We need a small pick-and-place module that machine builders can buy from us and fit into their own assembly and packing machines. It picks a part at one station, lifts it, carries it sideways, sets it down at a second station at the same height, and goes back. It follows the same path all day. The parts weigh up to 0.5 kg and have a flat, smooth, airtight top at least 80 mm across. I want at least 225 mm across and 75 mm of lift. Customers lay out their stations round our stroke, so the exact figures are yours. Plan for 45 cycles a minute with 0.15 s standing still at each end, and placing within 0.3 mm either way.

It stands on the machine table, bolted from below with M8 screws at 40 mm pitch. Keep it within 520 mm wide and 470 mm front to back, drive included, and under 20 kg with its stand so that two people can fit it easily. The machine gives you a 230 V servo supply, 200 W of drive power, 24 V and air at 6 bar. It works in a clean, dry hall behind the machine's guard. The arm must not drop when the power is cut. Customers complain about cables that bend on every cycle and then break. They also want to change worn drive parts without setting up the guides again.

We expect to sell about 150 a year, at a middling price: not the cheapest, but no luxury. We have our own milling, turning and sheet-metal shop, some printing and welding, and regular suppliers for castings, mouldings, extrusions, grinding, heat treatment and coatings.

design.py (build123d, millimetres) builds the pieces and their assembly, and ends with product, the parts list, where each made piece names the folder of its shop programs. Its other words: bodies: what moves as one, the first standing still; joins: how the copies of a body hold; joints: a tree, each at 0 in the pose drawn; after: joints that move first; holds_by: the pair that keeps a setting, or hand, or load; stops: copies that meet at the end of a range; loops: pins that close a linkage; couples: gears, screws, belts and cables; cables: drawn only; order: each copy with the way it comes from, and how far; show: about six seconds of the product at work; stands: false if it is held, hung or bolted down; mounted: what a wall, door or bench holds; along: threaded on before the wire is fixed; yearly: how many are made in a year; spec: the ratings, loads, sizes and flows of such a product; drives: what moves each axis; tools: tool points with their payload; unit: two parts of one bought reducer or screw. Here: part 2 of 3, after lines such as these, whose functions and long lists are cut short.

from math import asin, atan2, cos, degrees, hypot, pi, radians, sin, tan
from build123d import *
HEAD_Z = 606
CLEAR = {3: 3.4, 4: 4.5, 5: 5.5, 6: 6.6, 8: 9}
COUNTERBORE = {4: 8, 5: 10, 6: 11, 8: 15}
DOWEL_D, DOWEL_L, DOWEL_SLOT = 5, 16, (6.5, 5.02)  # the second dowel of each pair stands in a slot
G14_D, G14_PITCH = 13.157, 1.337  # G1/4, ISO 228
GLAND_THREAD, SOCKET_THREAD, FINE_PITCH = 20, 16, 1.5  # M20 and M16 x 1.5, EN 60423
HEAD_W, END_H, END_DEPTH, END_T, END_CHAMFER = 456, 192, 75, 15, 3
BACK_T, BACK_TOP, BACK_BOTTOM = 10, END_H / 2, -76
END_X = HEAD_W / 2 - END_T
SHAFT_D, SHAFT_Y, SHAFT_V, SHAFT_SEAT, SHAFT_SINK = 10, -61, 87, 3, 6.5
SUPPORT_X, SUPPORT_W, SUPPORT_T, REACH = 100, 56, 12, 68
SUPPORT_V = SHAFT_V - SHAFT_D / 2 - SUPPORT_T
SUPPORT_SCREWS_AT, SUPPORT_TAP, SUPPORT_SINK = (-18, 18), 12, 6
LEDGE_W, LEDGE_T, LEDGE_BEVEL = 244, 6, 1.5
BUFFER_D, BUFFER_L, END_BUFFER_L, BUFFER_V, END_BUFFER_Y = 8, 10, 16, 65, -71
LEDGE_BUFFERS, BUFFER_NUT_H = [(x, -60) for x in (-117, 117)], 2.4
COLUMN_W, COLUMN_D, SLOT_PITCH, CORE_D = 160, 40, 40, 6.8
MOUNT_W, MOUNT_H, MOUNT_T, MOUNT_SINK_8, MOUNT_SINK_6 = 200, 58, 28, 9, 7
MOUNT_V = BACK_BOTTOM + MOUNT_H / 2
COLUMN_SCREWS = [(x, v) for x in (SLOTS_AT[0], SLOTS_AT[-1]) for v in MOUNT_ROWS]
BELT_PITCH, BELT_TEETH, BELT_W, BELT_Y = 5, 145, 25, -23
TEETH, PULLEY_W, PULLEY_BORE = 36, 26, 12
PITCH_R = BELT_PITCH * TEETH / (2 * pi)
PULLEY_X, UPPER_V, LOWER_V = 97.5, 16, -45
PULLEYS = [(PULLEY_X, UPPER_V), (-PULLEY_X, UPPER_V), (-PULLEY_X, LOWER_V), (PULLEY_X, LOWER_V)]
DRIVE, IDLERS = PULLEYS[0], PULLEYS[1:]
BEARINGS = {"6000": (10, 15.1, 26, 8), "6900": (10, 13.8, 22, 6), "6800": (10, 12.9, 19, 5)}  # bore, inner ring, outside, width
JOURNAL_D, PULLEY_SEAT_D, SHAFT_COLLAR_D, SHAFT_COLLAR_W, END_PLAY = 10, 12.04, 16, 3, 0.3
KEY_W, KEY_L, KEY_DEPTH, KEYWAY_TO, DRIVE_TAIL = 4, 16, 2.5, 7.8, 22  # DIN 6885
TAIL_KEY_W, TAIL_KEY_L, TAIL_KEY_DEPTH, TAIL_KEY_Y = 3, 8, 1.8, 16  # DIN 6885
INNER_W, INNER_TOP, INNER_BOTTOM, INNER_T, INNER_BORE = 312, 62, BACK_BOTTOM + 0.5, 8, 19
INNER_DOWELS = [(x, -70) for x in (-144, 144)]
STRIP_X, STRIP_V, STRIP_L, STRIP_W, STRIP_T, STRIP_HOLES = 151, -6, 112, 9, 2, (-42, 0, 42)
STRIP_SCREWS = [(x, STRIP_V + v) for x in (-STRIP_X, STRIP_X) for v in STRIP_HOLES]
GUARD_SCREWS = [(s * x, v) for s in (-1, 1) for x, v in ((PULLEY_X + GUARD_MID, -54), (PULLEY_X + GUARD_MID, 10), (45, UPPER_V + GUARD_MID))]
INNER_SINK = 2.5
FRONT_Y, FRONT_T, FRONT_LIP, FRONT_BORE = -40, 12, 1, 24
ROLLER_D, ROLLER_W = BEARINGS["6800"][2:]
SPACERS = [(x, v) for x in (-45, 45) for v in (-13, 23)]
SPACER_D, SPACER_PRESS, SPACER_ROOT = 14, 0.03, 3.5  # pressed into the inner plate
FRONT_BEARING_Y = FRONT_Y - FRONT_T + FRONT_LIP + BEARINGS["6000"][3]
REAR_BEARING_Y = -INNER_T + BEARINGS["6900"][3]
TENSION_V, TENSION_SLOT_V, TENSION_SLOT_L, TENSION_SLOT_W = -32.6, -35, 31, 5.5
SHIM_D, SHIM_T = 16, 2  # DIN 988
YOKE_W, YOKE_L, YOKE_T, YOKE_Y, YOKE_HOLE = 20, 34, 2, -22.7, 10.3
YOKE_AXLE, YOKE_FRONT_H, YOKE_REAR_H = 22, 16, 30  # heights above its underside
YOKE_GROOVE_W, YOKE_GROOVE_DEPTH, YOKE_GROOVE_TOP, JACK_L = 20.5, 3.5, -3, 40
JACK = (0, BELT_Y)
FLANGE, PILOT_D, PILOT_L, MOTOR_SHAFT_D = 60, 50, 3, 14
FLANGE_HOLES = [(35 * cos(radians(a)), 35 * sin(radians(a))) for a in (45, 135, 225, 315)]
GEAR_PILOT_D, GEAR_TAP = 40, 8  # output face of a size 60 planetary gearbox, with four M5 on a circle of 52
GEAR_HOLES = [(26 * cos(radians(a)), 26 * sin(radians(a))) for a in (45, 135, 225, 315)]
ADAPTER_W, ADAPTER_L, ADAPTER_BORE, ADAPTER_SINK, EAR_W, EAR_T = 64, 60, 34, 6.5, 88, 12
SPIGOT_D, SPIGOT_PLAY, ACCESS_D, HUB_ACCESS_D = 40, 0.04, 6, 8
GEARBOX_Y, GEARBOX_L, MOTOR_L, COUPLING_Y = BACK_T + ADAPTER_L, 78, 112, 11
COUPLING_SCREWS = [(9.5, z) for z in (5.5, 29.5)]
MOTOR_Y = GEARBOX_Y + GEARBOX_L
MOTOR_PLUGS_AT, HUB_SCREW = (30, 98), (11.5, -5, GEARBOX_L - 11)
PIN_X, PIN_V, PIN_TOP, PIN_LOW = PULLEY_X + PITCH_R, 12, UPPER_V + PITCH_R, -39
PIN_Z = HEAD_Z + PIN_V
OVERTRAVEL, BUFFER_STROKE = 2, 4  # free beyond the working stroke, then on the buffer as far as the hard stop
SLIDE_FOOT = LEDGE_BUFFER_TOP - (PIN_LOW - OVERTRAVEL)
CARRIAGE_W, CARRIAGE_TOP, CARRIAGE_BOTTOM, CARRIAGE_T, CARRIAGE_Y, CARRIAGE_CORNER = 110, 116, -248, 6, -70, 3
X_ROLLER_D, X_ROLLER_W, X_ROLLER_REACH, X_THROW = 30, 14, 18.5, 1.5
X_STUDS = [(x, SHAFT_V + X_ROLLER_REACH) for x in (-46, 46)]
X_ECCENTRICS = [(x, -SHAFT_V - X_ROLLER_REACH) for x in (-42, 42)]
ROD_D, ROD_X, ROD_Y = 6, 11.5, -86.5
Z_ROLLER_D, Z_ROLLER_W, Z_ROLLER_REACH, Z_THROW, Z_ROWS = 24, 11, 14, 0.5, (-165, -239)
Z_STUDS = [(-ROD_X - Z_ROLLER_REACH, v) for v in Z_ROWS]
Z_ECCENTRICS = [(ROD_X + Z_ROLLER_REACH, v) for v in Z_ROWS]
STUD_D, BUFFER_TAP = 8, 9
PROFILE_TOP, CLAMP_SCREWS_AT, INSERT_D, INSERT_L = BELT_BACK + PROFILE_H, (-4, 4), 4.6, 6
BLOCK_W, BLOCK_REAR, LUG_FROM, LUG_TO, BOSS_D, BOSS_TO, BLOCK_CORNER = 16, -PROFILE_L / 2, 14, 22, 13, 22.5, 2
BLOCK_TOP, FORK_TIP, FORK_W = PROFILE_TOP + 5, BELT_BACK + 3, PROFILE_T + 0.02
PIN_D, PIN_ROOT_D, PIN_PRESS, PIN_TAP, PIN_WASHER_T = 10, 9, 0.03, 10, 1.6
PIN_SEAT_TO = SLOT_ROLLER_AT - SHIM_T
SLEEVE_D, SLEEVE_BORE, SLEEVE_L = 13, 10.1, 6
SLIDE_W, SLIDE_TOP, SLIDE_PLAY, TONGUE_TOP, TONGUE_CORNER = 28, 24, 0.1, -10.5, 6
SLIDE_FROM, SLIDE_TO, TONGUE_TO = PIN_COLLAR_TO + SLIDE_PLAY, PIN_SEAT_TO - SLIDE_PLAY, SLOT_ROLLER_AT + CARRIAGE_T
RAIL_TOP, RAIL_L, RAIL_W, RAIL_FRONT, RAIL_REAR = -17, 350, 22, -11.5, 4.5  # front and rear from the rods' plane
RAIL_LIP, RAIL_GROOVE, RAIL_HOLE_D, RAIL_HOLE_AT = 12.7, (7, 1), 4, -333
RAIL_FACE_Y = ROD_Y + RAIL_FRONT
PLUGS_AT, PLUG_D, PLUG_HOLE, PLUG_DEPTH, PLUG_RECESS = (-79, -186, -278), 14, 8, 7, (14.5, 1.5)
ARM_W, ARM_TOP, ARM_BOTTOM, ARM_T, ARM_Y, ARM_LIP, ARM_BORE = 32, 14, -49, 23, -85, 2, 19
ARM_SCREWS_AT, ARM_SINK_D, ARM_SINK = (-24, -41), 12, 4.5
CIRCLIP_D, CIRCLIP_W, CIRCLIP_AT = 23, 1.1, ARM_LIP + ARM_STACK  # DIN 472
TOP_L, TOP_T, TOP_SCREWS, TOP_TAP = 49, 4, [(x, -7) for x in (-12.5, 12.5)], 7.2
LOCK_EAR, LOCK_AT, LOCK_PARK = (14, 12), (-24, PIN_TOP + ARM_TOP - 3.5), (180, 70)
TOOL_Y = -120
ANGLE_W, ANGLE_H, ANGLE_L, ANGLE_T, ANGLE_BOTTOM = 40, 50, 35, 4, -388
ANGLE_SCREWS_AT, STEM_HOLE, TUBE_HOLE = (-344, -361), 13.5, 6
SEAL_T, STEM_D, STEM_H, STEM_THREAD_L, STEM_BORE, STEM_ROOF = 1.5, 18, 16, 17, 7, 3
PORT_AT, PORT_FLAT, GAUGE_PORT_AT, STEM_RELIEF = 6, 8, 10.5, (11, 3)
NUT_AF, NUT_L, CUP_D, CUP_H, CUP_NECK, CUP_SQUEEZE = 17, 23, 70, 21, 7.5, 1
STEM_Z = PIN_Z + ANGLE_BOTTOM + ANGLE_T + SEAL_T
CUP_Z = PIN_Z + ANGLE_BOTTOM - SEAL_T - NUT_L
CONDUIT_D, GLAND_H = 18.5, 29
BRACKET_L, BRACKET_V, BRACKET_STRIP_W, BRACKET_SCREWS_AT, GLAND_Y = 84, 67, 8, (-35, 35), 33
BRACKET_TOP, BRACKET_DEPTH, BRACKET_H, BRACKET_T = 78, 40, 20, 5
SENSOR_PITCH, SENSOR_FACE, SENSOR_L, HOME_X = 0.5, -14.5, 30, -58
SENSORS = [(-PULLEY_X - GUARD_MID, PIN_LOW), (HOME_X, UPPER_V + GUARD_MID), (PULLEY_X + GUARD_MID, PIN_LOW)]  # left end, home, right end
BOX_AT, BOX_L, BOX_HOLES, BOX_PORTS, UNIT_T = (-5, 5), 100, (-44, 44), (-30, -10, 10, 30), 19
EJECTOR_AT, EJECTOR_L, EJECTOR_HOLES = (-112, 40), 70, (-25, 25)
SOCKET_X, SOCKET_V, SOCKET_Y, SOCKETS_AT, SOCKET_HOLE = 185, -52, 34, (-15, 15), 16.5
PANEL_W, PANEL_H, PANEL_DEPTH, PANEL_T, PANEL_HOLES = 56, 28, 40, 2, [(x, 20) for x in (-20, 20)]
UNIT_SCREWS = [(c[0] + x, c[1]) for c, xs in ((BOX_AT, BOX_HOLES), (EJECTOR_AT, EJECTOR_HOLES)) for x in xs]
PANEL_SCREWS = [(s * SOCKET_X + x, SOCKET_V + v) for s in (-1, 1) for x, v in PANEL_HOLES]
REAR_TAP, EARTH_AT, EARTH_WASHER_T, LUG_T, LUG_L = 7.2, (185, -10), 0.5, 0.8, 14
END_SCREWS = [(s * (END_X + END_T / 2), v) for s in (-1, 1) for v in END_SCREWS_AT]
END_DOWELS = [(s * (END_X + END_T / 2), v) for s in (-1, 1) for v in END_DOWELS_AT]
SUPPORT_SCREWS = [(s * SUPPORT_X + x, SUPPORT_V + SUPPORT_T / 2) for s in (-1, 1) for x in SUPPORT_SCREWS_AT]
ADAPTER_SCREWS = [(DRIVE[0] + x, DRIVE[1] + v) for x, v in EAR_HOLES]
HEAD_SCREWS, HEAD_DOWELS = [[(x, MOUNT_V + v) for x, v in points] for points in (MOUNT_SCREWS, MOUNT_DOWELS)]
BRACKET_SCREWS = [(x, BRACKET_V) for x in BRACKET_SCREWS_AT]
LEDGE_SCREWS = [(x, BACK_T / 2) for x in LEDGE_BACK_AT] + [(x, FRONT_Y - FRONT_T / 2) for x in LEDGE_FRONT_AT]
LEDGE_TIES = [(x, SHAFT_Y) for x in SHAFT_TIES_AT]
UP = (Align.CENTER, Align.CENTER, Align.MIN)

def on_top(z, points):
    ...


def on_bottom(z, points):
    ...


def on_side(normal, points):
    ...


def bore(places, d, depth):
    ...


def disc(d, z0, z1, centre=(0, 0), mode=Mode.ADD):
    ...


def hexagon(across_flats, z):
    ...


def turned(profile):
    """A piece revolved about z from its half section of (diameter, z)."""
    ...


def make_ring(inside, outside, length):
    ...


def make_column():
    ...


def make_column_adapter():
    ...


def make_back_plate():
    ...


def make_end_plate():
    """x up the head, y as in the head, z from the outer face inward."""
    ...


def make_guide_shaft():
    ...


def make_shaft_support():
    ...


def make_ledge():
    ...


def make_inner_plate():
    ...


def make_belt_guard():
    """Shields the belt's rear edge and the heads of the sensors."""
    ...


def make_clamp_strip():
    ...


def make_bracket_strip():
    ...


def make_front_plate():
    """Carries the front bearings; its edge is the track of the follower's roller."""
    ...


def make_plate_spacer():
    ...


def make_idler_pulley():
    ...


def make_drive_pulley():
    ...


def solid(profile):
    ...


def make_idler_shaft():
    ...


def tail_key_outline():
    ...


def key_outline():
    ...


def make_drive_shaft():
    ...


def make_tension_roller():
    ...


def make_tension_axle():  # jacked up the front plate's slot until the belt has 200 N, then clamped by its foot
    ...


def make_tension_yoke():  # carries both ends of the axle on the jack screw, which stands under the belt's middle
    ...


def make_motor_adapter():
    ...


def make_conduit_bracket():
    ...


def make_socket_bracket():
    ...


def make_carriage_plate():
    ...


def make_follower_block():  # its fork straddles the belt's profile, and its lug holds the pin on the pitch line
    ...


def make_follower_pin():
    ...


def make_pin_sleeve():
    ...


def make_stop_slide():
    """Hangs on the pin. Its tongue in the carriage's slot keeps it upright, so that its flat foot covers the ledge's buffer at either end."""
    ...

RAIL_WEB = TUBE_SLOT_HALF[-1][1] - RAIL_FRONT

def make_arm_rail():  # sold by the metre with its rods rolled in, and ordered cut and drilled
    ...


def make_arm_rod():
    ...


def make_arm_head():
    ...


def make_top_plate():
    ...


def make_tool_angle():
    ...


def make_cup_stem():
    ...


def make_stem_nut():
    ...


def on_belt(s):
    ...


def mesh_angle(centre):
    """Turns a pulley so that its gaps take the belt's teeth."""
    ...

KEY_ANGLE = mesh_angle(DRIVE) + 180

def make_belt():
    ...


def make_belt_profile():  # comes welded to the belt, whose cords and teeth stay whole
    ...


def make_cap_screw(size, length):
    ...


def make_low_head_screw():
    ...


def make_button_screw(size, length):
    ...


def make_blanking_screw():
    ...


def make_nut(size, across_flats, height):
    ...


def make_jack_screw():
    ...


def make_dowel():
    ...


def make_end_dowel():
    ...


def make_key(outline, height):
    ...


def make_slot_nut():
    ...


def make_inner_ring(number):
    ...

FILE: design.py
def make_outer_ring(number):
    _, ring, outside, width = BEARINGS[number]
    shield = outside - 0.35 * (outside - ring)
    return turned([(ring, 0.3), (shield, 0.3), (shield, 0), (outside - 0.6, 0), (outside, 0.3), (outside, width - 0.3), (outside - 0.6, width),
                   (shield, width), (shield, width - 0.3), (ring, width - 0.3)])


def make_circlip():
    with BuildPart() as part:
        add(make_ring(19, CIRCLIP_D, 1))
        Box(5, CIRCLIP_D, 1, align=(Align.CENTER, Align.MIN, Align.MIN), mode=Mode.SUBTRACT)
    return part.part


def make_roller_stud(width, standoff, throw):
    """Stud and inner ring of a track roller; z = 0 is the groove's plane and the thread points to +z."""
    with BuildPart() as part:
        disc(13, -width / 2, width / 2 + 0.5, (throw, 0))
        disc(14, width / 2 + 0.5, standoff)
        disc(16, standoff - 1.5, standoff)
        disc(STUD_D, standoff, standoff + 13)
        chamfer(part.edges().sort_by(Axis.Z)[-1], 0.6)
        extrude(hexagon(4, standoff + 13), -4, mode=Mode.SUBTRACT)
        extrude(hexagon(5, -width / 2), 3, mode=Mode.SUBTRACT)
    return part.part


def roller_ring(d, width, groove):
    """Outer ring with its seals; groove: (diameter, z) from the rim to the root."""
    side = [(13, width / 2 - 0.6), (d - 6, width / 2 - 0.6), (d - 6, width / 2), (d - 1, width / 2), (d, width / 2 - 0.5), *groove]
    return turned(side + [(x, -z) for x, z in reversed(side)])


def vee_groove(d, reach, rod_d, flank):
    root = 2 * reach - rod_d / cos(radians(flank))
    return [(d, (d - root) / 2 / tan(radians(flank))), (root + 0.4, 0.2 / tan(radians(flank)))]


def make_x_roller():
    return roller_ring(X_ROLLER_D, X_ROLLER_W, vee_groove(X_ROLLER_D, X_ROLLER_REACH, SHAFT_D, 30))


def make_z_roller():
    return roller_ring(Z_ROLLER_D, Z_ROLLER_W, vee_groove(Z_ROLLER_D, Z_ROLLER_REACH, ROD_D, 30))


def make_buffer(length, size, stud):
    with BuildPart() as part:
        disc(BUFFER_D, 0, length)
        fillet(part.edges().sort_by(Axis.Z)[-1], 0.8)
        disc(size, -stud, 0)
    return part.part


def make_rail_plug():
    return turned(solid([(PLUG_HOLE - 1, -6), (PLUG_HOLE + 0.3, -4.5), (PLUG_HOLE - 0.4, -4.5), (PLUG_HOLE + 0.3, -3), (PLUG_HOLE - 0.4, -3),
                         (PLUG_HOLE - 0.4, -1.5), (PLUG_D, -1.5), (PLUG_D, 0), (PLUG_D - 3, 0.5)]))


def make_gland():
    with BuildPart() as part:
        disc(GLAND_THREAD, -6, 0)
        extrude(hexagon(24, 0), 10)
        disc(22, 10, 11)
        extrude(hexagon(27, 11), GLAND_H - 11)
        disc(29.5, -6, GLAND_H, mode=Mode.INTERSECT)
        bore(on_top(GLAND_H, [(0, 0)]), 15, GLAND_H + 6)
        bore(on_top(GLAND_H, [(0, 0)]), CONDUIT_D + 0.3, 16)
    return part.part


def make_suction_cup():
    r = CUP_D / 2
    with BuildPart() as part:
        with BuildSketch(Plane.XZ):
            with BuildLine():
                Polyline((11, -CUP_NECK), (6.6, -CUP_NECK), (6.6, 0), (8.5, 0), (8.5, -3))
                ThreePointArc((8.5, -3), (24, -10.5), (r, 1 - CUP_H))
                Polyline((r, 1 - CUP_H), (r, -CUP_H), (r - 2, -CUP_H))
                ThreePointArc((r - 2, -CUP_H), (23, -13), (11, -CUP_NECK))
            make_face()
        revolve(axis=Axis.Z)
    return part.part


def make_hollow_screw():
    with BuildPart() as part:
        disc(20, -2.5, 0)
        disc(G14_D, 0, 18)
        extrude(hexagon(6, -2.5), 20.5, mode=Mode.SUBTRACT)
    return part.part


def make_nipple():
    with BuildPart() as part:
        disc(5, -4, 0)
        extrude(hexagon(7, 0), 3)
        disc(3.2, 3, 8)
        disc(2.2, -4, 8, mode=Mode.SUBTRACT)
    return part.part


def make_grommet():
    return turned([(4.2, -1), (8, -1), (8, 0), (TUBE_HOLE, 0), (TUBE_HOLE, ANGLE_T), (8, ANGLE_T), (8, ANGLE_T + 1), (4.2, ANGLE_T + 1)])


def make_coupling():
    with BuildPart() as part:
        add(turned([(JOURNAL_D, 0), (30, 0), (30, 11), (27, 11), (27, 24), (30, 24), (30, 35), (MOTOR_SHAFT_D, 35), (MOTOR_SHAFT_D, 23), (JOURNAL_D, 23)]))
        bore(on_side((0, -1, 0), [(x, -15, z) for x, z in COUPLING_SCREWS]), 6, 9)  # clamp screws
        for width, to, z in ((TAIL_KEY_W, 6.4, 0), (5, 9.3, 23)):  # keyways, DIN 6885
            with Locations(Location((0, 0, z), (0, 0, -KEY_ANGLE))):
                Box(to, width, 12, align=(Align.MIN, Align.CENTER, Align.MIN), mode=Mode.SUBTRACT)
    return part.part


def make_gearbox_case():
    with BuildPart() as part:
        disc(FLANGE, 0, GEARBOX_L - 32)
        with BuildSketch(Plane.XY.offset(GEARBOX_L)):
            RectangleRounded(FLANGE, FLANGE, 4)
        extrude(amount=-32)
        disc(GEAR_PILOT_D - 0.02, -PILOT_L, 0)
        bore(on_bottom(0, GEAR_HOLES), 5, GEAR_TAP)
        bore(on_top(GEARBOX_L, FLANGE_HOLES), 5, 14)
        bore(on_bottom(-PILOT_L, [(0, 0)]), 17, 40)
        bore(on_top(GEARBOX_L, [(0, 0)]), PILOT_D, PILOT_L + 0.5)
        bore(on_top(GEARBOX_L, [(0, 0)]), 28, 48)
        bore(on_top(GEARBOX_L, [(0, 0)]), 40, 19)
        bore(on_side((0, -1, 0), [(HUB_SCREW[0], -FLANGE / 2, HUB_SCREW[2])]), HUB_ACCESS_D, FLANGE / 2)
    return part.part


def make_gearbox_output():
    with BuildPart() as part:
        add(turned(solid([(MOTOR_SHAFT_D - 1, -35), (MOTOR_SHAFT_D, -34.5), (MOTOR_SHAFT_D, -5), (16.9, -5), (16.9, 30)])))
        with BuildSketch(Plane.YZ), Locations((0, -23.5)):  # its key
            SlotOverall(20, 5, rotation=90)
        extrude(amount=9)
    return part.part


def make_gearbox_input():
    """Sun shaft with its slit clamp hub."""
    with BuildPart() as part:
        disc(27.9, 30.5, HUB_SCREW[2])
        disc(36, HUB_SCREW[2] - 6, HUB_SCREW[2] + 6)
        bore(on_top(GEARBOX_L, [(0, 0)]), MOTOR_SHAFT_D, 31)
        with Locations((12, 0, HUB_SCREW[2] - 4)):
            Box(14, 1, 20, mode=Mode.SUBTRACT)
        bore(on_side((0, 1, 0), [HUB_SCREW]), COUNTERBORE[4], 15)
        bore(on_side((0, -1, 0), [HUB_SCREW]), CLEAR[4], -HUB_SCREW[1])
        bore(on_side((0, -1, 0), [HUB_SCREW]), 4, 25)
    return part.part


def make_motor_stator():
    with BuildPart() as part:
        with BuildSketch():
            RectangleRounded(FLANGE, FLANGE, 4)
        extrude(amount=8)
        for width, length in ((FLANGE, MOTOR_L - 24), (FLANGE - 2, MOTOR_L)):  # winding and brake, encoder cap
            with BuildSketch() as section:
                Rectangle(width, width)
                chamfer(section.vertices(), 18)
            extrude(amount=length)
        disc(PILOT_D - 0.02, -PILOT_L, 0)
        with Locations(*[(FLANGE / 2 + 4, 0, z) for z in MOTOR_PLUGS_AT]):
            Box(12, 20, 16)
        bore(on_bottom(0, FLANGE_HOLES), CLEAR[5], 8)
        bore(on_bottom(-PILOT_L, [(0, 0)]), MOTOR_SHAFT_D + 0.1, MOTOR_L - 10)
    return part.part


def make_motor_rotor():
    return turned(solid([(MOTOR_SHAFT_D - 1, -30), (MOTOR_SHAFT_D, -29.5), (MOTOR_SHAFT_D, MOTOR_L - 13.1)]))


def make_earth_lug():
    with BuildPart() as part:
        disc(8, 0, LUG_T)
        Box(LUG_L, 4, LUG_T, align=(Align.MAX, Align.CENTER, Align.MIN))
        with Locations(*on_side((1, 0, 0), [(-LUG_L, 0, 2.4)])):
            Cylinder(2.2, 7, align=UP)
        disc(4.3, 0, LUG_T, mode=Mode.SUBTRACT)
    return part.part


def make_sensor():
    with BuildPart() as part:
        disc(5, 0, SENSOR_L)
    return part.part


def make_distribution_box():
    with BuildPart() as part:
        with BuildSketch():
            RectangleRounded(BOX_L, 28, 4)
        extrude(amount=UNIT_T)
        bore(on_top(UNIT_T, [(x, 0) for x in BOX_HOLES]), CLEAR[4], UNIT_T)
        bore(on_top(UNIT_T, [(x, 0) for x in BOX_PORTS]), 8, 8)
    return part.part


def make_sensor_plug():
    return turned(solid([(8, -6), (8, 0), (10, 0), (10, 8), (9, 8), (9, 18), (5, 24)]))


def make_ejector():
    with BuildPart() as part:
        with BuildSketch():
            RectangleRounded(EJECTOR_L, 44, 2)
        extrude(amount=UNIT_T)
        bore(on_top(UNIT_T, [(x, 0) for x in EJECTOR_HOLES]), CLEAR[4], UNIT_T)
        with Locations(*on_side((1, 0, 0), [(EJECTOR_L / 2, y, 12) for y in (0, 14)]), *on_side((-1, 0, 0), [(-EJECTOR_L / 2, y, 12) for y in (-14, 0)])):
            Cylinder(5, 8, align=UP)  # vacuum port, valve plug, silencer, air port
    return part.part


def make_socket(mouth):
    """Panel part with an M16 x 1.5 neck; the flange bears on z = 0 from below."""
    return turned([(0, -6), (mouth, -6), (mouth, -18), (mouth + 4, -18), (mouth + 4, -3), (21, -3), (21, 0), (SOCKET_THREAD, 0), (SOCKET_THREAD, 10), (0, 10)])


# ---------------------------------------------------------------- places

def forward(point, y, turn=0):
    """At (x, height above the head's centre line) and depth y, the piece's z toward the front."""
    return Pos(point[0], y, HEAD_Z + point[1]) * Rot(90, 0, 0) * Rot(0, 0, turn)


def rearward(point, y, turn=0):
    return Pos(point[0], y, HEAD_Z + point[1]) * Rot(-90, 0, 0) * Rot(0, 0, turn)


def spot(point, y):
    return [point[0], y, HEAD_Z + point[1]]


def carried(points, dx=0, dv=0):
    return [(PIN_X + x + dx, v + dv) for x, v in points]


def copies(name, first, last=None):
    return [f"{name}-{k}" for k in (range(first, last + 1) if last else range(1, first + 1))]


CENTRE, PIN, TENSION = (0, 0), (PIN_X, PIN_V), (0, TENSION_V)
LEDGE_Z = HEAD_Z + BACK_BOTTOM - LEDGE_T
CARRIAGE_FACE = CARRIAGE_Y - CARRIAGE_T
END_BUFFER_X = PIN_X + CARRIAGE_W / 2 + BUFFER_L + END_BUFFER_L
TENSION_BEARINGS_Y = (BELT_Y + PULLEY_W / 2, BELT_Y - PULLEY_W / 2 + BEARINGS["6900"][3])
SHIMS_Y = [ARM_Y - ARM_LIP - BEARINGS["6900"][3] - k * SHIM_T for k in range(SLEEVE_L // SHIM_T)]
ARM_BEARINGS_Y = (ARM_Y - ARM_LIP, SHIMS_Y[0] - SLEEVE_L)
SLEEVES_Y = [CARRIAGE_Y - ROLLER_W, CARRIAGE_Y - ROLLER_W - SLEEVE_L, SHIMS_Y[0]]
YOKE_Z = HEAD_Z + TENSION_V - YOKE_AXLE
X_WHEELS = carried(X_STUDS) + carried(X_ECCENTRICS, dx=X_THROW)
Z_WHEELS = carried(Z_STUDS) + carried(Z_ECCENTRICS, dv=Z_THROW)
SOCKETS = [(s * SOCKET_X + x, SOCKET_Y, HEAD_Z + SOCKET_V) for s in (-1, 1) for x in SOCKETS_AT]  # air, signals, power, encoder
FLIP = Rot(180, 0, 0)

if __name__ == "__main__":
    end_plate, guide_shaft, shaft_support, clamp_strip = make_end_plate(), make_guide_shaft(), make_shaft_support(), make_clamp_strip()
    plate_spacer, idler_pulley, idler_shaft = make_plate_spacer(), make_idler_pulley(), make_idler_shaft()
    socket_bracket, arm_rod = make_socket_bracket(), make_arm_rod()
    cap = {size: make_cap_screw(*size) for size in ((3, 10), (4, 8), (4, 10), (4, 12), (4, 25), (5, 20), (5, 60), (6, 16), (6, 20), (6, 30), (8, 30))}
    button = {size: make_button_screw(*size) for size in ((4, 10), (4, 16), (4, 45), (6, 12))}
    low_head_screw = make_low_head_screw()
    inner = {number: make_inner_ring(number) for number in BEARINGS}
    outer = {number: make_outer_ring(number) for number in BEARINGS}
    nut_3, nut_4, nut_5, nut_8, nut_16 = make_nut(3, 5.5, BUFFER_NUT_H), make_nut(4, 7, 3.2), make_nut(5, 8, 2.5), make_nut(8, 13, 6.8), make_nut(SOCKET_THREAD, 19, 3)
    sealing_ring, shim, outer_shim = make_ring(13.3, 17.9, SEAL_T), make_ring(10.05, SHIM_D, SHIM_T), make_ring(16, 21.9, SHIM_T)
    pin_sleeve, insert, end_dowel = make_pin_sleeve(), make_ring(3, INSERT_D, INSERT_L), make_end_dowel()
    dowel, slot_nut, rail_plug, gland, sensor, sensor_plug = make_dowel(), make_slot_nut(), make_rail_plug(), make_gland(), make_sensor(), make_sensor_plug()
    x_stud, x_eccentric = [make_roller_stud(X_ROLLER_W, SHAFT_Y - CARRIAGE_Y, throw) for throw in (0, X_THROW)]
    z_stud, z_eccentric = [make_roller_stud(Z_ROLLER_W, CARRIAGE_FACE - ROD_Y, throw) for throw in (0, Z_THROW)]
    x_roller, z_roller = make_x_roller(), make_z_roller()
    buffer, end_buffer = make_buffer(BUFFER_L, 3, 8), make_buffer(END_BUFFER_L, 4, 24)

    assembly = Compound(children=[
        Pos(0, BACK_T + MOUNT_T + COLUMN_D / 2, 0) * make_column(),  # Column-1
        forward((0, MOUNT_V), BACK_T + MOUNT_T) * make_column_adapter(),  # Column adapter-1
        *[Pos(x, BACK_T + MOUNT_T, HEAD_Z + MOUNT_V + v) * slot_nut for x, v in COLUMN_SCREWS],  # Slot nut
        *[forward((x, MOUNT_V + v), BACK_T + MOUNT_SINK_8) * cap[8, 30] for x, v in COLUMN_SCREWS],  # Column screw
        *[rearward(p, BACK_T + MOUNT_T - MOUNT_SINK_6) * cap[6, 30] for p in HEAD_SCREWS],  # Mounting screw
        forward(CENTRE, BACK_T) * make_back_plate(),  # Back plate-1
        *[Pos(s * HEAD_W / 2, 0, HEAD_Z) * Rot(0, -90 * s, 0) * end_plate for s in (-1, 1)],  # End plate
        *[rearward(p, BACK_T) * cap[6, 20] for p in END_SCREWS],  # End plate screw
        forward(LOCK_PARK, 0) * cap[6, 30],  # Locking screw-1
        *[forward(p, DOWEL_L / 2) * end_dowel for p in END_DOWELS],  # End dowel
        *[forward(p, DOWEL_L / 2) * dowel for p in INNER_DOWELS],  # Dowel
        *[forward(p, BACK_T + DOWEL_L / 2) * dowel for p in HEAD_DOWELS],  # Dowel
        *[Pos(0, SHAFT_Y, HEAD_Z + s * SHAFT_V) * Rot(0, -90 * s, 0) * guide_shaft for s in (1, -1)],  # Guide shaft
        *[Pos(s * (HEAD_W / 2 - SHAFT_SINK), SHAFT_Y, HEAD_Z + v) * Rot(0, 90 * s, 0) * cap[6, 16] for s in (-1, 1) for v in (SHAFT_V, -SHAFT_V)],  # Shaft end screw
        *[Pos(s * SUPPORT_X, 0, HEAD_Z + SUPPORT_V) * shaft_support for s in (-1, 1)],  # Shaft support
        *[rearward(p, BACK_T) * cap[5, 20] for p in SUPPORT_SCREWS],  # Support screw
        *[Pos(s * SUPPORT_X, SHAFT_Y, HEAD_Z + SUPPORT_V + SUPPORT_SINK) * FLIP * cap[4, 12] for s in (-1, 1)],  # Shaft tie screw
        *[Pos(x, y, LEDGE_Z + LEDGE_T) * cap[4, 12] for x, y in LEDGE_TIES],  # Shaft tie screw
        Pos(0, 0, LEDGE_Z) * make_ledge(),  # Ledge-1
        *[Pos(x, y, LEDGE_Z) * FLIP * cap[4, 12] for x, y in LEDGE_SCREWS],  # Ledge screw
        *[Pos(x, y, LEDGE_Z + LEDGE_T + BUFFER_NUT_H) * buffer for x, y in LEDGE_BUFFERS],  # Ledge buffer
        *[Pos(x, y, LEDGE_Z + LEDGE_T) * nut_3 for x, y in LEDGE_BUFFERS],  # Ledge buffer nut
        *[Pos(s * END_BUFFER_X, END_BUFFER_Y, HEAD_Z + v) * Rot(0, -90 * s, 0) * end_buffer for s in (-1, 1) for v in (BUFFER_V, -BUFFER_V)],  # End buffer
        *[Pos(s * END_X, END_BUFFER_Y, HEAD_Z + v) * Rot(0, -90 * s, 0) * nut_4 for s in (-1, 1) for v in (BUFFER_V, -BUFFER_V)],  # End buffer nut

        forward(CENTRE, 0) * make_inner_plate(),  # Inner plate-1
        *[forward((s * STRIP_X, STRIP_V), -INNER_T, 90) * clamp_strip for s in (-1, 1)],  # Clamp strip
        *[forward(p, -INNER_T - STRIP_T) * cap[5, 20] for p in STRIP_SCREWS],  # Inner plate screw
        forward(CENTRE, -INNER_T) * make_belt_guard(),  # Belt guard-1
        *[rearward(p, -INNER_SINK) * button[4, 10] for p in GUARD_SCREWS],  # Guard screw
        *[forward(p, SPACER_ROOT - INNER_T) * plate_spacer for p in SPACERS],  # Plate spacer
        *[rearward(p, -INNER_SINK) * button[4, 45] for p in SPACERS],  # Spacer screw
        forward(CENTRE, FRONT_Y) * make_front_plate(),  # Front plate-1
        *[forward(p, REAR_BEARING_Y) * outer["6900"] for p in PULLEYS],  # Rear bearing outer
        *[forward(p, REAR_BEARING_Y) * inner["6900"] for p in PULLEYS],  # Rear bearing inner
        *[forward(p, FRONT_BEARING_Y) * outer["6000"] for p in PULLEYS],  # Front bearing outer
        *[forward(p, FRONT_BEARING_Y) * inner["6000"] for p in PULLEYS],  # Front bearing inner
        forward(DRIVE, BELT_Y, KEY_ANGLE) * make_drive_pulley(),  # Drive pulley-1
        forward(DRIVE, BELT_Y, KEY_ANGLE) * make_drive_shaft(),  # Drive shaft-1
        forward(DRIVE, BELT_Y, KEY_ANGLE) * make_key(key_outline(), KEY_W),  # Parallel key-1
        forward(DRIVE, BELT_Y, KEY_ANGLE) * make_key(tail_key_outline(), TAIL_KEY_W),  # Coupling key-1
        *[forward(p, BELT_Y, mesh_angle(p)) * idler_pulley for p in IDLERS],  # Idler pulley
        *[forward(p, BELT_Y) * idler_shaft for p in IDLERS],  # Idler shaft
        forward(CENTRE, BELT_Y + BELT_W / 2) * make_belt(),  # Belt-1
        forward(TENSION, BELT_Y) * make_tension_roller(),  # Tension roller-1
        rearward(TENSION, FRONT_Y) * make_tension_axle(),  # Tension axle-1
        rearward(TENSION, TENSION_BEARINGS_Y[0]) * shim,  # Tension shim-1
        *[forward(TENSION, y) * outer["6900"] for y in TENSION_BEARINGS_Y],  # Tension bearing outer
        *[forward(TENSION, y) * inner["6900"] for y in TENSION_BEARINGS_Y],  # Tension bearing inner
        forward(TENSION, FRONT_Y - FRONT_T) * make_ring(5.3, 10, 1),  # Tension washer-1
        forward(TENSION, FRONT_Y - FRONT_T - 1) * cap[5, 20],  # Tension screw-1
        Pos(0, YOKE_Y, YOKE_Z) * make_tension_yoke(),  # Tension yoke-1
        Pos(*JACK, YOKE_Z - JACK_L) * FLIP * make_jack_screw(),  # Jack screw-1
        Pos(*JACK, LEDGE_Z) * FLIP * make_nut(5, 8, 4.7),  # Jack nut-1

        rearward(DRIVE, BACK_T) * make_motor_adapter(),  # Motor adapter-1
        *[rearward(p, BACK_T + EAR_T) * cap[5, 20] for p in ADAPTER_SCREWS],  # Adapter screw
        rearward(DRIVE, COUPLING_Y) * make_coupling(),  # Coupling-1
        rearward(DRIVE, GEARBOX_Y) * make_gearbox_case(),  # Gearbox case-1
        rearward(DRIVE, GEARBOX_Y, -KEY_ANGLE) * make_gearbox_output(),  # Gearbox output-1
        rearward(DRIVE, GEARBOX_Y) * make_gearbox_input(),  # Gearbox input-1
        rearward(DRIVE, GEARBOX_Y) * Pos(HUB_SCREW) * Rot(90, 0, 0) * cap[4, 12],  # Hub screw-1
        *[forward(DRIVE, BACK_T + ADAPTER_SINK) * Pos(*p) * cap[5, 60] for p in GEAR_HOLES],  # Gearbox screw
        rearward(DRIVE, MOTOR_Y) * make_motor_stator(),  # Motor stator-1
        rearward(DRIVE, MOTOR_Y) * make_motor_rotor(),  # Motor rotor-1
        *[rearward(DRIVE, MOTOR_Y + 8) * Pos(*p) * cap[5, 20] for p in FLANGE_HOLES],  # Motor screw

        forward((PIN_X, 0), CARRIAGE_Y) * make_carriage_plate(),  # Carriage plate-1
        *[forward(p, SHAFT_Y) * x_stud for p in carried(X_STUDS)],  # X stud
        *[forward(p, SHAFT_Y) * x_eccentric for p in carried(X_ECCENTRICS)],  # X eccentric stud
        *[forward(p, SHAFT_Y) * x_roller for p in X_WHEELS[:2]],  # X roller
        *[forward(p, SHAFT_Y) * x_roller for p in X_WHEELS[2:]],  # X eccentric roller
        *[rearward(p, ROD_Y) * z_stud for p in carried(Z_STUDS)],  # Z stud
        *[rearward(p, ROD_Y, -90) * z_eccentric for p in carried(Z_ECCENTRICS)],  # Z eccentric stud
        *[rearward(p, ROD_Y) * z_roller for p in Z_WHEELS[:2]],  # Z roller
        *[rearward(p, ROD_Y) * z_roller for p in Z_WHEELS[2:]],  # Z eccentric roller
        *[forward(p, CARRIAGE_FACE) * nut_8 for p in carried(X_STUDS + X_ECCENTRICS)],  # Stud nut
        *[rearward(p, CARRIAGE_Y) * nut_8 for p in carried(Z_STUDS + Z_ECCENTRICS)],  # Stud nut
        *[Pos(PIN_X + s * CARRIAGE_W / 2, CARRIAGE_Y - CARRIAGE_T / 2, HEAD_Z + v) * Rot(0, 90 * s, 0) * buffer for s in (-1, 1) for v in (BUFFER_V, -BUFFER_V)],  # Carriage buffer

        forward(PIN, BELT_Y) * make_follower_block(),  # Follower block-1
        forward(PIN, BELT_Y) * make_belt_profile(),  # Belt profile-1
        *[Pos(PIN_X + PROFILE_TOP, BELT_Y + y, PIN_Z) * Rot(0, -90, 0) * insert for y in CLAMP_SCREWS_AT],  # Profile insert
        *[Pos(PIN_X + BLOCK_TOP, BELT_Y + y, PIN_Z) * Rot(0, 90, 0) * cap[3, 10] for y in CLAMP_SCREWS_AT],  # Clamp screw
        forward(PIN, BELT_Y) * make_follower_pin(),  # Follower pin-1
        forward(PIN, BELT_Y - BOSS_TO) * inner["6800"],  # Track bearing inner-1
        forward(PIN, BELT_Y - BOSS_TO) * outer["6800"],  # Track bearing outer-1
        forward(PIN, BELT_Y) * make_stop_slide(),  # Stop slide-1
        forward(PIN, BELT_Y - PIN_SEAT_TO) * shim,  # Inner shim-1
        forward(PIN, CARRIAGE_Y) * inner["6800"],  # Slot bearing inner-1
        forward(PIN, CARRIAGE_Y) * outer["6800"],  # Slot bearing outer-1
        *[forward(PIN, y) * pin_sleeve for y in SLEEVES_Y],  # Pin sleeve
        *[forward(PIN, y) * inner["6900"] for y in ARM_BEARINGS_Y],  # Arm bearing inner
        *[forward(PIN, y) * outer["6900"] for y in ARM_BEARINGS_Y],  # Arm bearing outer
        *[forward(PIN, y) * outer_shim for y in SHIMS_Y],  # Outer shim
        forward(PIN, ARM_Y - CIRCLIP_AT) * make_ring(4.3, 12, PIN_WASHER_T),  # Pin washer-1
        forward(PIN, ARM_Y - CIRCLIP_AT - PIN_WASHER_T) * button[4, 10],  # Pin screw-1
        forward(PIN, ARM_Y - CIRCLIP_AT) * make_circlip(),  # Circlip-1

        forward(PIN, ARM_Y) * make_arm_head(),  # Arm head-1
        Pos(PIN_X, ROD_Y, PIN_Z) * make_arm_rail(),  # Arm rail-1
        *[Pos(PIN_X + x, ROD_Y, PIN_Z + RAIL_TOP - RAIL_L) * arm_rod for x in (-ROD_X, ROD_X)],  # Arm rod
        *[forward((PIN_X, PIN_V + v), RAIL_FACE_Y) * rail_plug for v in PLUGS_AT],  # Rail plug
        *[forward((PIN_X, PIN_V + v), ARM_Y - ARM_T + ARM_SINK) * low_head_screw for v in ARM_SCREWS_AT],  # Arm head screw
        Pos(PIN_X, ARM_Y, PIN_Z + ARM_TOP) * make_top_plate(),  # Top plate-1
        *[Pos(PIN_X + x, ARM_Y + y, PIN_Z + ARM_TOP + TOP_T) * cap[4, 10] for x, y in TOP_SCREWS],  # Top plate screw
        Pos(PIN_X, TOOL_Y, PIN_Z + ARM_TOP + TOP_T) * Rot(0, 0, 30) * gland,  # Conduit gland-1
        Pos(PIN_X, RAIL_FACE_Y, PIN_Z + ANGLE_BOTTOM) * Rot(0, 0, 180) * make_tool_angle(),  # Tool angle-1
        *[forward((PIN_X, PIN_V + v), RAIL_FACE_Y - ANGLE_T) * button[6, 12] for v in ANGLE_SCREWS_AT],  # Tool angle screw
        Pos(PIN_X, RAIL_FACE_Y, STEM_Z + PORT_AT) * Rot(90, 0, 0) * make_grommet(),  # Tube grommet-1
        Pos(PIN_X, TOOL_Y, STEM_Z) * make_cup_stem(),  # Cup stem-1
        *[Pos(PIN_X, TOOL_Y, z) * sealing_ring for z in (STEM_Z - SEAL_T, CUP_Z + NUT_L)],  # Stem washer
        Pos(PIN_X, TOOL_Y + PORT_FLAT, STEM_Z + PORT_AT) * Rot(-90, 0, 0) * make_nipple(),  # Tube nipple-1
        Pos(PIN_X + PORT_FLAT, TOOL_Y, STEM_Z + GAUGE_PORT_AT) * Rot(0, 90, 0) * make_blanking_screw(),  # Gauge port screw-1
        Pos(PIN_X, TOOL_Y, CUP_Z) * Rot(0, 0, 45) * make_stem_nut(),  # Stem nut-1
        Pos(PIN_X, TOOL_Y, CUP_Z) * make_suction_cup(),  # Suction cup-1
        Pos(PIN_X, TOOL_Y, CUP_Z - CUP_NECK + CUP_SQUEEZE) * make_hollow_screw(),  # Hollow screw-1

        Pos(0, BACK_T, HEAD_Z + BRACKET_TOP) * Rot(0, 180, 0) * make_conduit_bracket(),  # Conduit bracket-1
        forward((0, BRACKET_V), 0) * make_bracket_strip(),  # Bracket strip-1
        *[forward(p, -STRIP_T) * button[4, 16] for p in BRACKET_SCREWS],  # Bracket screw
        Pos(0, GLAND_Y, HEAD_Z + BRACKET_TOP) * Rot(0, 0, 30) * gland,  # Conduit gland-2
        *[rearward(p, SENSOR_FACE) * sensor for p in SENSORS],  # Proximity sensor
        *[rearward(p, BACK_T) * nut_5 for p in SENSORS],  # Sensor nut
        rearward(BOX_AT, BACK_T) * make_distribution_box(),  # Distribution box-1
        *[rearward((BOX_AT[0] + x, BOX_AT[1]), BACK_T + UNIT_T) * sensor_plug for x in BOX_PORTS],  # Signal plug
        rearward(EJECTOR_AT, BACK_T) * make_ejector(),  # Ejector-1
        *[rearward(p, BACK_T + UNIT_T) * cap[4, 25] for p in UNIT_SCREWS],  # Unit screw
        *[Pos(s * SOCKET_X, BACK_T, HEAD_Z + SOCKET_V) * socket_bracket for s in (-1, 1)],  # Socket bracket
        *[rearward(p, BACK_T + PANEL_T) * cap[4, 8] for p in PANEL_SCREWS],  # Socket bracket screw

        rearward(EARTH_AT, BACK_T) * make_ring(4.3, 8, EARTH_WASHER_T),  # Earth washer-1
        rearward(EARTH_AT, BACK_T + EARTH_WASHER_T) * make_earth_lug(),  # Earth lug-1
        rearward(EARTH_AT, BACK_T + EARTH_WASHER_T + LUG_T) * make_ring(4.3, 9, 0.8),  # Lug washer-1
        rearward(EARTH_AT, BACK_T + EARTH_WASHER_T + LUG_T + 0.8) * cap[4, 8],  # Earth screw-1
        Pos(SOCKETS[0]) * make_socket(6),  # Air inlet-1
        Pos(SOCKETS[1]) * make_socket(8),  # Signal connector-1
        Pos(SOCKETS[2]) * make_socket(10),  # Power connector-1
        Pos(SOCKETS[3]) * make_socket(8),  # Encoder connector-1
        *[Pos(p) * Pos(0, 0, PANEL_T) * nut_16 for p in SOCKETS],  # Connector nut
    ])


# ---------------------------------------------------------------- product

ALU, BRIGHT, BLACK = "aluminium 6061-T6", "zinc steel", "blackened steel"
FRONT, REAR, LEFT, RIGHT, ABOVE, BELOW = [0, -1, 0], [0, 1, 0], [-1, 0, 0], [1, 0, 0], [0, 0, 1], [0, 0, -1]
KEY_WAY = [cos(radians(KEY_ANGLE)), 0, sin(radians(KEY_ANGLE))]
MOTOR = "AC servo motor 60 mm, 230 V 200 W, 0.64 N m rated, 1.9 N m peak, 3000 rpm, with absolute encoder and 24 V power-off brake 1.3 N m"
GEARBOX = "planetary gearbox 60 mm, 3:1, 8 arcmin, 18 N m"
BELT = "toothed belt 25 T5 / 725, polyurethane with steel cords, with one welded-on profile 7 x 25 x 8 and its two M3 inserts"
RAIL = "aluminium roller guide rail 29 x 16 with two rolled-in hardened shafts 6 h6, 350 long, drilled and tapped"
ROLLER_UNITS = {"X": "V-groove stud track roller 30 x 14 for shaft 10, M8, concentric", "X eccentric": "V-groove stud track roller 30 x 14 for shaft 10, M8, eccentric 1.5",
                "Z": "grooved stud track roller 24 x 11 for rod 6, M8, concentric", "Z eccentric": "grooved stud track roller 24 x 11 for rod 6, M8, eccentric 0.5"}
ROLLERS = [(f"{kind} roller-{k}", f"{kind} stud-{k}") for kind in ROLLER_UNITS for k in (1, 2)]
ROLLER_SPOTS = [spot(p, SHAFT_Y) for p in X_WHEELS] + [spot(p, ROD_Y) for p in Z_WHEELS]
ROLLER_TRACKS = [track for track in (("x", "Guide shaft-1"), ("x", "Guide shaft-2"), ("z", "Arm rod-1"), ("z", "Arm rod-2")) for _ in range(2)]
X_RANGE, Z_RANGE = [round(-2 * PIN_X, 2), 0], [PIN_LOW - OVERTRAVEL - PIN_V, SUPPORT_V - SLIDE_TOP - PIN_V]
Z_TOP_RUN = round(PIN_TOP - PIN_V, 2)


def made(name, material=ALU, finish="aluminium", **more):
    return {name: {"folder": name.lower().replace(" ", "_"), "material": material, "finish": finish, **more}}


def bought(name, what, finish=BRIGHT, **more):
    return {name: {"bought": what, "finish": finish, **more}}


def bearing(name, number, seal="steel"):
    return {**bought(f"{name} bearing inner", f"BEARING {number}", "steel"), **bought(f"{name} bearing outer", f"BEARING {number}", seal)}


def thread(male, d, pitch, z0, z1, at=(0, 0)):
    return {"male": male, "d": d, "pitch": pitch, "from": [*at, z0], "to": [*at, z1]}


def roller_unit(kind, standoff, grams, finish):
    return {**bought(f"{kind} stud", ROLLER_UNITS[kind], finish if "Z" in kind else "steel", material="steel", grams=20,
                     threads=[thread(True, 8, 1.25, standoff + CARRIAGE_T - 2, standoff + 13)]),
            **bought(f"{kind} roller", ROLLER_UNITS[kind], finish, material="steel", grams=grams - 20)}


def wheel_name(copy):
    return copy.lower().replace("-", " ")


def hinge(name, on, at, **more):
    return {"name": name, "type": "hinge", "on": on, "moves": name, "at": at, "axis": FRONT, **more}


def put(names, way=None, travel=40):
    return {"put": [names] if isinstance(names, str) else names, **({"from": way, "travel": travel} if way else {})}


def put_bearings(name, numbers, way):
    return [put([f"{name} bearing outer-{k}", f"{name} bearing inner-{k}"], way) for k in numbers]


def lead(d, finish, *points, body="frame"):
    return {"d": d, "finish": finish, "through": [[body, list(at), way] for at, way in points]}


def box_port(k):
    return spot((BOX_AT[0] + BOX_PORTS[k], BOX_AT[1]), BACK_T + UNIT_T + 24), FRONT


def socket_end(k):
    return [*SOCKETS[k][:2], SOCKETS[k][2] + 10], BELOW


def sensor_end(k):
    return spot(SENSORS[k], SENSOR_FACE + SENSOR_L), REAR


def ejector_port(side, drop=0):
    return spot((EJECTOR_AT[0] + side * (EJECTOR_L / 2 + 8), EJECTOR_AT[1] - drop), BACK_T + 12), [side, 0, 0]


def motor_plug(k):
    return spot((DRIVE[0] + FLANGE / 2 + 10, DRIVE[1]), MOTOR_Y + MOTOR_PLUGS_AT[k]), RIGHT


def pose(s):
    point, heading = on_belt(s)
    swivel = degrees(heading) % 360 - 90
    values = {"drive": degrees(s / PITCH_R), "x": point.X - PIN_X, "z": point.Y - PIN_V, "follower": swivel,
              "track roller": degrees(2 * s / ROLLER_D) - swivel, "slot roller": degrees(2 * (point.Y - PIN_V) / ROLLER_D) - swivel}
    return {joint: round(value, 2) for joint, value in values.items()}


def travel(stations, speed=170):
    return [{"move": pose(b), "seconds": round(abs(b - a) / speed, 2), "steady": True} for a, b in zip(stations, stations[1:])]


CORNER = [PITCH_R * radians(a) for a in range(0, 91, 15)]
FIRST_CORNER = UPPER_V - PIN_V
SECOND_CORNER = FIRST_CORNER + CORNER[-1] + 2 * PULLEY_X
STATIONS = [PIN_LOW - PIN_V, *[FIRST_CORNER + s for s in CORNER], *[SECOND_CORNER + s for s in CORNER], SECOND_CORNER + CORNER[-1] + UPPER_V - PIN_LOW]
# The conduit is about 355 long; with the arm at the bottom it needs 348 to arch over the carriage.
CONDUIT = [["frame", [0, GLAND_Y, HEAD_Z + BRACKET_TOP + GLAND_H - 10], ABOVE], ["frame", [0, GLAND_Y - 6, 759], [0, -0.5, 0.9]],
           ["arm", [PIN_X - 22, TOOL_Y - 17, 704], [0.5, 0.4, -0.77]], ["arm", [PIN_X, TOOL_Y, PIN_Z + ARM_TOP + TOP_T + GLAND_H - 10], BELOW]]

product = {
    "name": "Belt-driven XZ pick-and-place module",
    "yearly": 150,
    "pieces": {
        **made("Column", "aluminium 6063-T6"), **made("Column adapter"), **made("Back plate"), **made("End plate"),
        **made("Guide shaft", "hardened shaft steel", "polished steel"), **made("Shaft support"), **made("Ledge"),
        **made("Inner plate"), **made("Belt guard"), **made("Front plate"), **made("Plate spacer"),
        **made("Clamp strip", "steel DC01", BLACK), **made("Bracket strip", "steel DC01", BLACK),
        **made("Drive pulley"), **made("Idler pulley"), **made("Drive shaft", "steel C45", BLACK), **made("Idler shaft", "steel C45", BLACK),
        **made("Tension roller"), **made("Tension axle", "steel C45", BLACK), **made("Tension yoke", "mild steel S235", BLACK),
        **made("Motor adapter"), **made("Conduit bracket", "aluminium 6063-T6"), **made("Socket bracket", "aluminium 5052-H32"),
        **made("Carriage plate", finish="#8d8b92 anodised aluminium"),
        **made("Follower block", "steel C45", BLACK), **made("Follower pin", "alloy steel 42CrMo4", BLACK),
        **made("Pin sleeve", "free-cutting steel 11SMnPb30", BLACK), **made("Stop slide", "acetal (POM)", "light grey plastic"),
        **made("Arm head"), **made("Top plate"), **made("Tool angle", "aluminium 5052-H32"),
        **made("Cup stem", "brass C360", "nickel", threads=[thread(True, G14_D, G14_PITCH, -STEM_RELIEF[1], -STEM_THREAD_L)]),
        **made("Stem nut", "brass C360", "nickel", threads=[thread(False, G14_D, G14_PITCH, NUT_L, 0)]),
        **bought("Column screw", "ISO4762 M8x30"), **bought("Mounting screw", "ISO4762 M6x30"), **bought("End plate screw", "ISO4762 M6x20"),
        **bought("Shaft end screw", "ISO4762 M6x16"), **bought("Support screw", "ISO4762 M5x20"), **bought("Shaft tie screw", "ISO4762 M4x12", BLACK),
        **bought("Ledge screw", "ISO4762 M4x12"), **bought("Inner plate screw", "ISO4762 M5x20", BLACK), **bought("Guard screw", "ISO7380 M4x10", BLACK),
        **bought("Spacer screw", "ISO7380 M4x45"), **bought("Tension screw", "ISO4762 M5x20", BLACK), **bought("Adapter screw", "ISO4762 M5x20"),
        **bought("Gearbox screw", "ISO4762 M5x60", BLACK), **bought("Motor screw", "ISO4762 M5x20"), **bought("Clamp screw", "ISO4762 M3x10", BLACK),
        **bought("Pin screw", "ISO7380 M4x10", BLACK), **bought("Top plate screw", "ISO4762 M4x10"),
        **bought("Arm head screw", "low head cap screw DIN 7984 M6 x 16, 8.8", material="bolt steel 23MnB4", threads=[thread(True, 6, 1, 0, -16)]),
        **bought("Tool angle screw", "ISO7380 M6x12"), **bought("Bracket screw", "ISO7380 M4x16"), **bought("Unit screw", "ISO4762 M4x25"),
        **bought("Socket bracket screw", "ISO4762 M4x8"), **bought("Hub screw", "ISO4762 M4x12"),
        **bought("Ledge buffer nut", "ISO4032 M3"), **bought("End buffer nut", "ISO4032 M4"), **bought("Stud nut", "ISO4032 M8"), **bought("Sensor nut", "ISO4035 M5x0.5"),
        **bought("Tension washer", "ISO7089 M5", BLACK), **bought("Pin washer", "heavy washer DIN 7349, 4.3 x 12 x 1.6", BLACK, material="steel"),
        **bought("Locking screw", "ISO4762 M6x30"),
        **bought("End dowel", "parallel pin with internal thread M4, ISO 8735, 6 x 16", "steel", material="steel"),
        **bought("Dowel", "ISO2338 5x16", "steel"), **bought("Parallel key", "parallel key DIN 6885 A 4 x 4 x 16", "steel", material="steel"),
        **bought("Inner shim", "shim ring DIN 988, 10 x 16 x 2", "steel", material="steel"), **bought("Outer shim", "shim ring DIN 988, 16 x 22 x 2", "steel", material="steel"),
        **bought("Tension shim", "shim ring DIN 988, 10 x 16 x 2", "steel", material="steel"), **bought("Jack screw", "ISO4017 M5x40"), **bought("Jack nut", "ISO4032 M5"),
        **bought("Coupling key", "parallel key DIN 6885 A 3 x 3 x 8", "steel", material="steel"),
        **bought("Arm rail", RAIL, "aluminium", material="aluminium 6063-T6",
                 threads=[{"male": False, "d": 6, "pitch": 1, "from": [0, RAIL_FRONT + RAIL_GROOVE[1], z], "to": [0, RAIL_FRONT + RAIL_WEB, z]} for z in ARM_SCREWS_AT + ANGLE_SCREWS_AT]),
        **bought("Arm rod", RAIL, "polished steel", material="hardened shaft steel"),
        **bought("Earth screw", "ISO4762 M4x8"), **bought("Earth washer", "serrated washer DIN 6798 A 4.3", material="spring steel"),
        **bought("Earth lug", "ring terminal M4 for 1.5 mm2", "nickel", material="copper"), **bought("Lug washer", "ISO7089 M4"),
        **bought("Circlip", "internal circlip DIN 472, 22 x 1", BLACK, material="spring steel", flexible=True),
        **bought("Slot nut", "slot nut, slot 8, M8", material="steel", threads=[{"male": False, "d": 8, "pitch": 1.25, "from": [0, 2.5, 0], "to": [0, 11, 0]}]),
        **bought("Connector nut", "lock nut M16 x 1.5", "nickel", material="brass", threads=[thread(False, SOCKET_THREAD, FINE_PITCH, 0, 3)]),
        **bearing("Rear", 6900), **bearing("Front", 6000), **bearing("Tension", 6900), **bearing("Track", 6800), **bearing("Slot", 6800), **bearing("Arm", 6900, BLACK),
        **roller_unit("X", SHAFT_Y - CARRIAGE_Y, 69, "#6e655c steel"), **roller_unit("X eccentric", SHAFT_Y - CARRIAGE_Y, 69, "#6e655c steel"),
        **roller_unit("Z", CARRIAGE_FACE - ROD_Y, 42, "#6e655c steel"), **roller_unit("Z eccentric", CARRIAGE_FACE - ROD_Y, 42, "#6e655c steel"),
        **bought("Belt", BELT, "#96784a plastic", material="TPU", grams=44), **bought("Belt profile", BELT, "#96784a plastic", material="TPU"),
        **bought("Profile insert", BELT, "brass", material="brass", threads=[thread(False, 3, 0.5, 0, INSERT_L)]),
        **bought("End buffer", "rubber buffer 8 x 16 with steel stud M4 x 24", "black rubber", grams=4, threads=[thread(True, 4, 0.7, 0, -24)]),
        **bought("Carriage buffer", "rubber buffer 8 x 10 with steel stud M3 x 8", "black rubber", grams=2, threads=[thread(True, 3, 0.5, 0, -8)]),
        **bought("Ledge buffer", "polyurethane buffer 8 x 10, 90 Shore A, with steel stud M3 x 8", "black rubber", material="TPU", grams=2, threads=[thread(True, 3, 0.5, 0, -8)]),
        **bought("Rail plug", "cover cap 14 for hole 8", "black plastic", material="LDPE"),
        **bought("Conduit gland", "straight gland M20 x 1.5 for corrugated conduit 18.5", "black plastic", material="PA6", threads=[thread(True, GLAND_THREAD, FINE_PITCH, 0, -6)]),
        **bought("Suction cup", "suction cup 70 mm, amber polyurethane", "#d9783c rubber", material="TPU"),
        **bought("Hollow screw", "hollow screw G1/4 x 18", "aluminium", material="aluminium", threads=[thread(True, G14_D, G14_PITCH, 0, 18)]),
        **bought("Stem washer", "washer DIN 7603 A 13 x 18 x 1.5", "aluminium", material="aluminium"),
        **bought("Tube grommet", "rubber grommet for hole 6, wall 4, tube 4", "light grey rubber", material="TPE"),
        **bought("Gauge port screw", "blanking screw M3 with captive gasket", "nickel", material="brass", threads=[thread(True, 3, 0.5, 0, -3.5)]),
        **bought("Tube nipple", "barbed nipple M5 with captive gasket, for tube 4 x 2.5", "nickel", material="brass", threads=[thread(True, 5, 0.8, 0, -4)]),
        **bought("Coupling", "backlash-free jaw coupling 30 x 35 with keyed clamp hubs, bores 10 and 14, 12.5 N m", "aluminium", material="aluminium", grams=50),
        **bought("Gearbox case", GEARBOX, "black paint", grams=720,
                 threads=[thread(False, 5, 0.8, *z, p) for z, holes in (((0, GEAR_TAP), GEAR_HOLES), ((GEARBOX_L, GEARBOX_L - 14), FLANGE_HOLES)) for p in holes]),
        **bought("Gearbox output", GEARBOX, "steel", grams=120),
        **bought("Gearbox input", GEARBOX, "steel", grams=60,
                 threads=[{"male": False, "d": 4, "pitch": 0.7, "from": [HUB_SCREW[0], 0.5, HUB_SCREW[2]], "to": [HUB_SCREW[0], 11, HUB_SCREW[2]]}]),
        **bought("Motor stator", MOTOR, "black paint", grams=1150), **bought("Motor rotor", MOTOR, "steel", grams=150),
        **bought("Proximity sensor", "inductive proximity sensor M5 x 0.5, 24 V PNP, range 1.5 mm", "stainless steel", grams=5, threads=[thread(True, 5, SENSOR_PITCH, SENSOR_L, 0)]),
        **bought("Distribution box", "passive distribution box, four M8 ports of 4 poles, 24 V 2 A", "dark grey plastic", grams=70, threads=[thread(False, 8, 1, UNIT_T, UNIT_T - 8, (x, 0)) for x in BOX_PORTS]),
        **bought("Signal plug", "keyed cable plug M8, 24 V 1.5 A", "black plastic", grams=5, threads=[thread(True, 8, 1, 0, -6)]),
        **bought("Ejector", "compact vacuum ejector, nozzle 0.7, 6 bar, with normally open suction valve, non-return valve, self-timed blow-off, filter and vacuum switch, 24 V 3 W", "grey plastic", grams=110),
        **bought("Air inlet", "bulkhead push-in fitting M16 x 1.5 for tube 6", "nickel", grams=20, threads=[thread(True, SOCKET_THREAD, FINE_PITCH, 0, 10)]),
        **bought("Signal connector", "panel connector M12, 12 poles, 24 V 1.5 A", "nickel", grams=20, threads=[thread(True, SOCKET_THREAD, FINE_PITCH, 0, 10)]),
        **bought("Power connector", "panel connector M12 power, M-coded, 5 poles and earth, 630 V 8 A, leads moulded in", "nickel", grams=35, threads=[thread(True, SOCKET_THREAD, FINE_PITCH, 0, 10)]),
        **bought("Encoder connector", "shielded panel connector M12, 8 poles, 30 V 2 A", "nickel", grams=20, threads=[thread(True, SOCKET_THREAD, FINE_PITCH, 0, 10)]),
    },
    "bodies": {
        "frame": ["Column-1"],
        "carriage": ["Carriage plate-1", *[stud for _, stud in ROLLERS], *copies("Stud nut", 8), *copies("Carriage buffer", 4)],
        "arm": ["Arm head-1", "Arm rail-1", *copies("Arm rod", 2), *copies("Rail plug", 3), *copies("Arm head screw", 2), *copies("Arm bearing outer", 2), *copies("Outer shim", 3), "Circlip-1",
                "Top plate-1", *copies("Top plate screw", 2), "Conduit gland-1", "Tool angle-1", *copies("Tool angle screw", 2), "Cup stem-1", *copies("Stem washer", 2),
                "Tube grommet-1", "Tube nipple-1", "Gauge port screw-1", "Stem nut-1", "Suction cup-1", "Hollow screw-1"],
        "follower": ["Follower block-1", "Belt profile-1", *copies("Profile insert", 2), *copies("Clamp screw", 2), "Follower pin-1", "Track bearing inner-1",
                     "Inner shim-1", "Slot bearing inner-1", *copies("Pin sleeve", 3), *copies("Arm bearing inner", 2), "Pin washer-1", "Pin screw-1"],
        "track roller": ["Track bearing outer-1"],
        "slot roller": ["Slot bearing outer-1"],
        "stop slide": ["Stop slide-1"],
        "drive": ["Drive pulley-1", "Drive shaft-1", "Parallel key-1", "Coupling key-1", "Rear bearing inner-1", "Front bearing inner-1", "Coupling-1", "Gearbox output-1"],
        "rotor": ["Motor rotor-1", "Gearbox input-1", "Hub screw-1"],
        **{f"idler {k}": [f"Idler pulley-{k}", f"Idler shaft-{k}", f"Rear bearing inner-{k + 1}", f"Front bearing inner-{k + 1}"] for k in (1, 2, 3)},
        "tension roller": ["Tension roller-1", *copies("Tension bearing outer", 2)],
        **{wheel_name(ring): [ring] for ring, _ in ROLLERS},
    },
    # Every thread on carriage, arm and follower is set with medium thread lock, and the earth screw has a serrated washer
    "joins": [
        *[[dowel, "Back plate-1", "press"] for dowel in copies("Dowel", 4) + copies("End dowel", 4)],
        *[[spacer, "Inner plate-1", "press"] for spacer in copies("Plate spacer", 4)],
        # The pulleys' bearings stay on their js5 journals, and the plates slide over their outer rings.
        *[[f"{end} bearing inner-{k}", shaft, "press"] for end in ("Rear", "Front") for k, shaft in enumerate(["Drive shaft-1", *copies("Idler shaft", 3)], 1)],
        *[[f"Idler pulley-{k}", f"Idler shaft-{k}", "press"] for k in (1, 2, 3)],
        ["Drive pulley-1", "Drive shaft-1", "press"],
        ["Coupling-1", "Drive shaft-1", "clamp"], ["Coupling-1", "Gearbox output-1", "clamp"], ["Gearbox input-1", "Motor rotor-1", "clamp"],
        *[[ring, "Tension roller-1", "press"] for ring in copies("Tension bearing outer", 2)],
        *[[ring, "Arm head-1", "press"] for ring in copies("Arm bearing outer", 2)],
        ["Circlip-1", "Arm head-1", "snap"], ["Tube grommet-1", "Tool angle-1", "snap"],
        ["Follower pin-1", "Follower block-1", "press"],
        *[[plug, "Arm rail-1", "press"] for plug in copies("Rail plug", 3)],
    ],
    "joints": [
        {"name": "x", "type": "slide", "on": "frame", "moves": "carriage", "at": spot((PIN_X, 0), SHAFT_Y), "axis": RIGHT, "range": X_RANGE, "after": {"z": Z_TOP_RUN, "follower": 90}},
        {"name": "z", "type": "slide", "on": "carriage", "moves": "arm", "at": spot((PIN_X, sum(Z_ROWS) / 2), ROD_Y), "axis": ABOVE, "range": Z_RANGE, "holds_by": ["Motor stator-1", "Motor rotor-1"]},
        hinge("follower", "arm", spot(PIN, ARM_BEARINGS_Y[1]), range=[0, 180]),
        hinge("track roller", "follower", spot(PIN, BELT_Y - BOSS_TO)),
        hinge("slot roller", "follower", spot(PIN, CARRIAGE_Y)),
        hinge("stop slide", "follower", spot(PIN, BELT_Y - SLIDE_FROM)),
        hinge("drive", "frame", spot(DRIVE, BELT_Y), range=[pose(STATIONS[0])["drive"], pose(STATIONS[-1])["drive"]]),
        hinge("rotor", "frame", spot(DRIVE, MOTOR_Y)),
        *[hinge(f"idler {k}", "frame", spot(p, BELT_Y)) for k, p in enumerate(IDLERS, 1)],
        hinge("tension roller", "frame", spot(TENSION, BELT_Y)),
        *[hinge(wheel_name(ring), "carriage", at) for (ring, _), at in zip(ROLLERS, ROLLER_SPOTS)],
    ],
    "loops": [{"between": ["carriage", "stop slide"], "type": "slot", "along": ABOVE, "axis": FRONT,
               "at": spot((PIN_X, PIN_V + SLIDE_FOOT + TONGUE_CORNER), CARRIAGE_Y - CARRIAGE_T / 2)}],
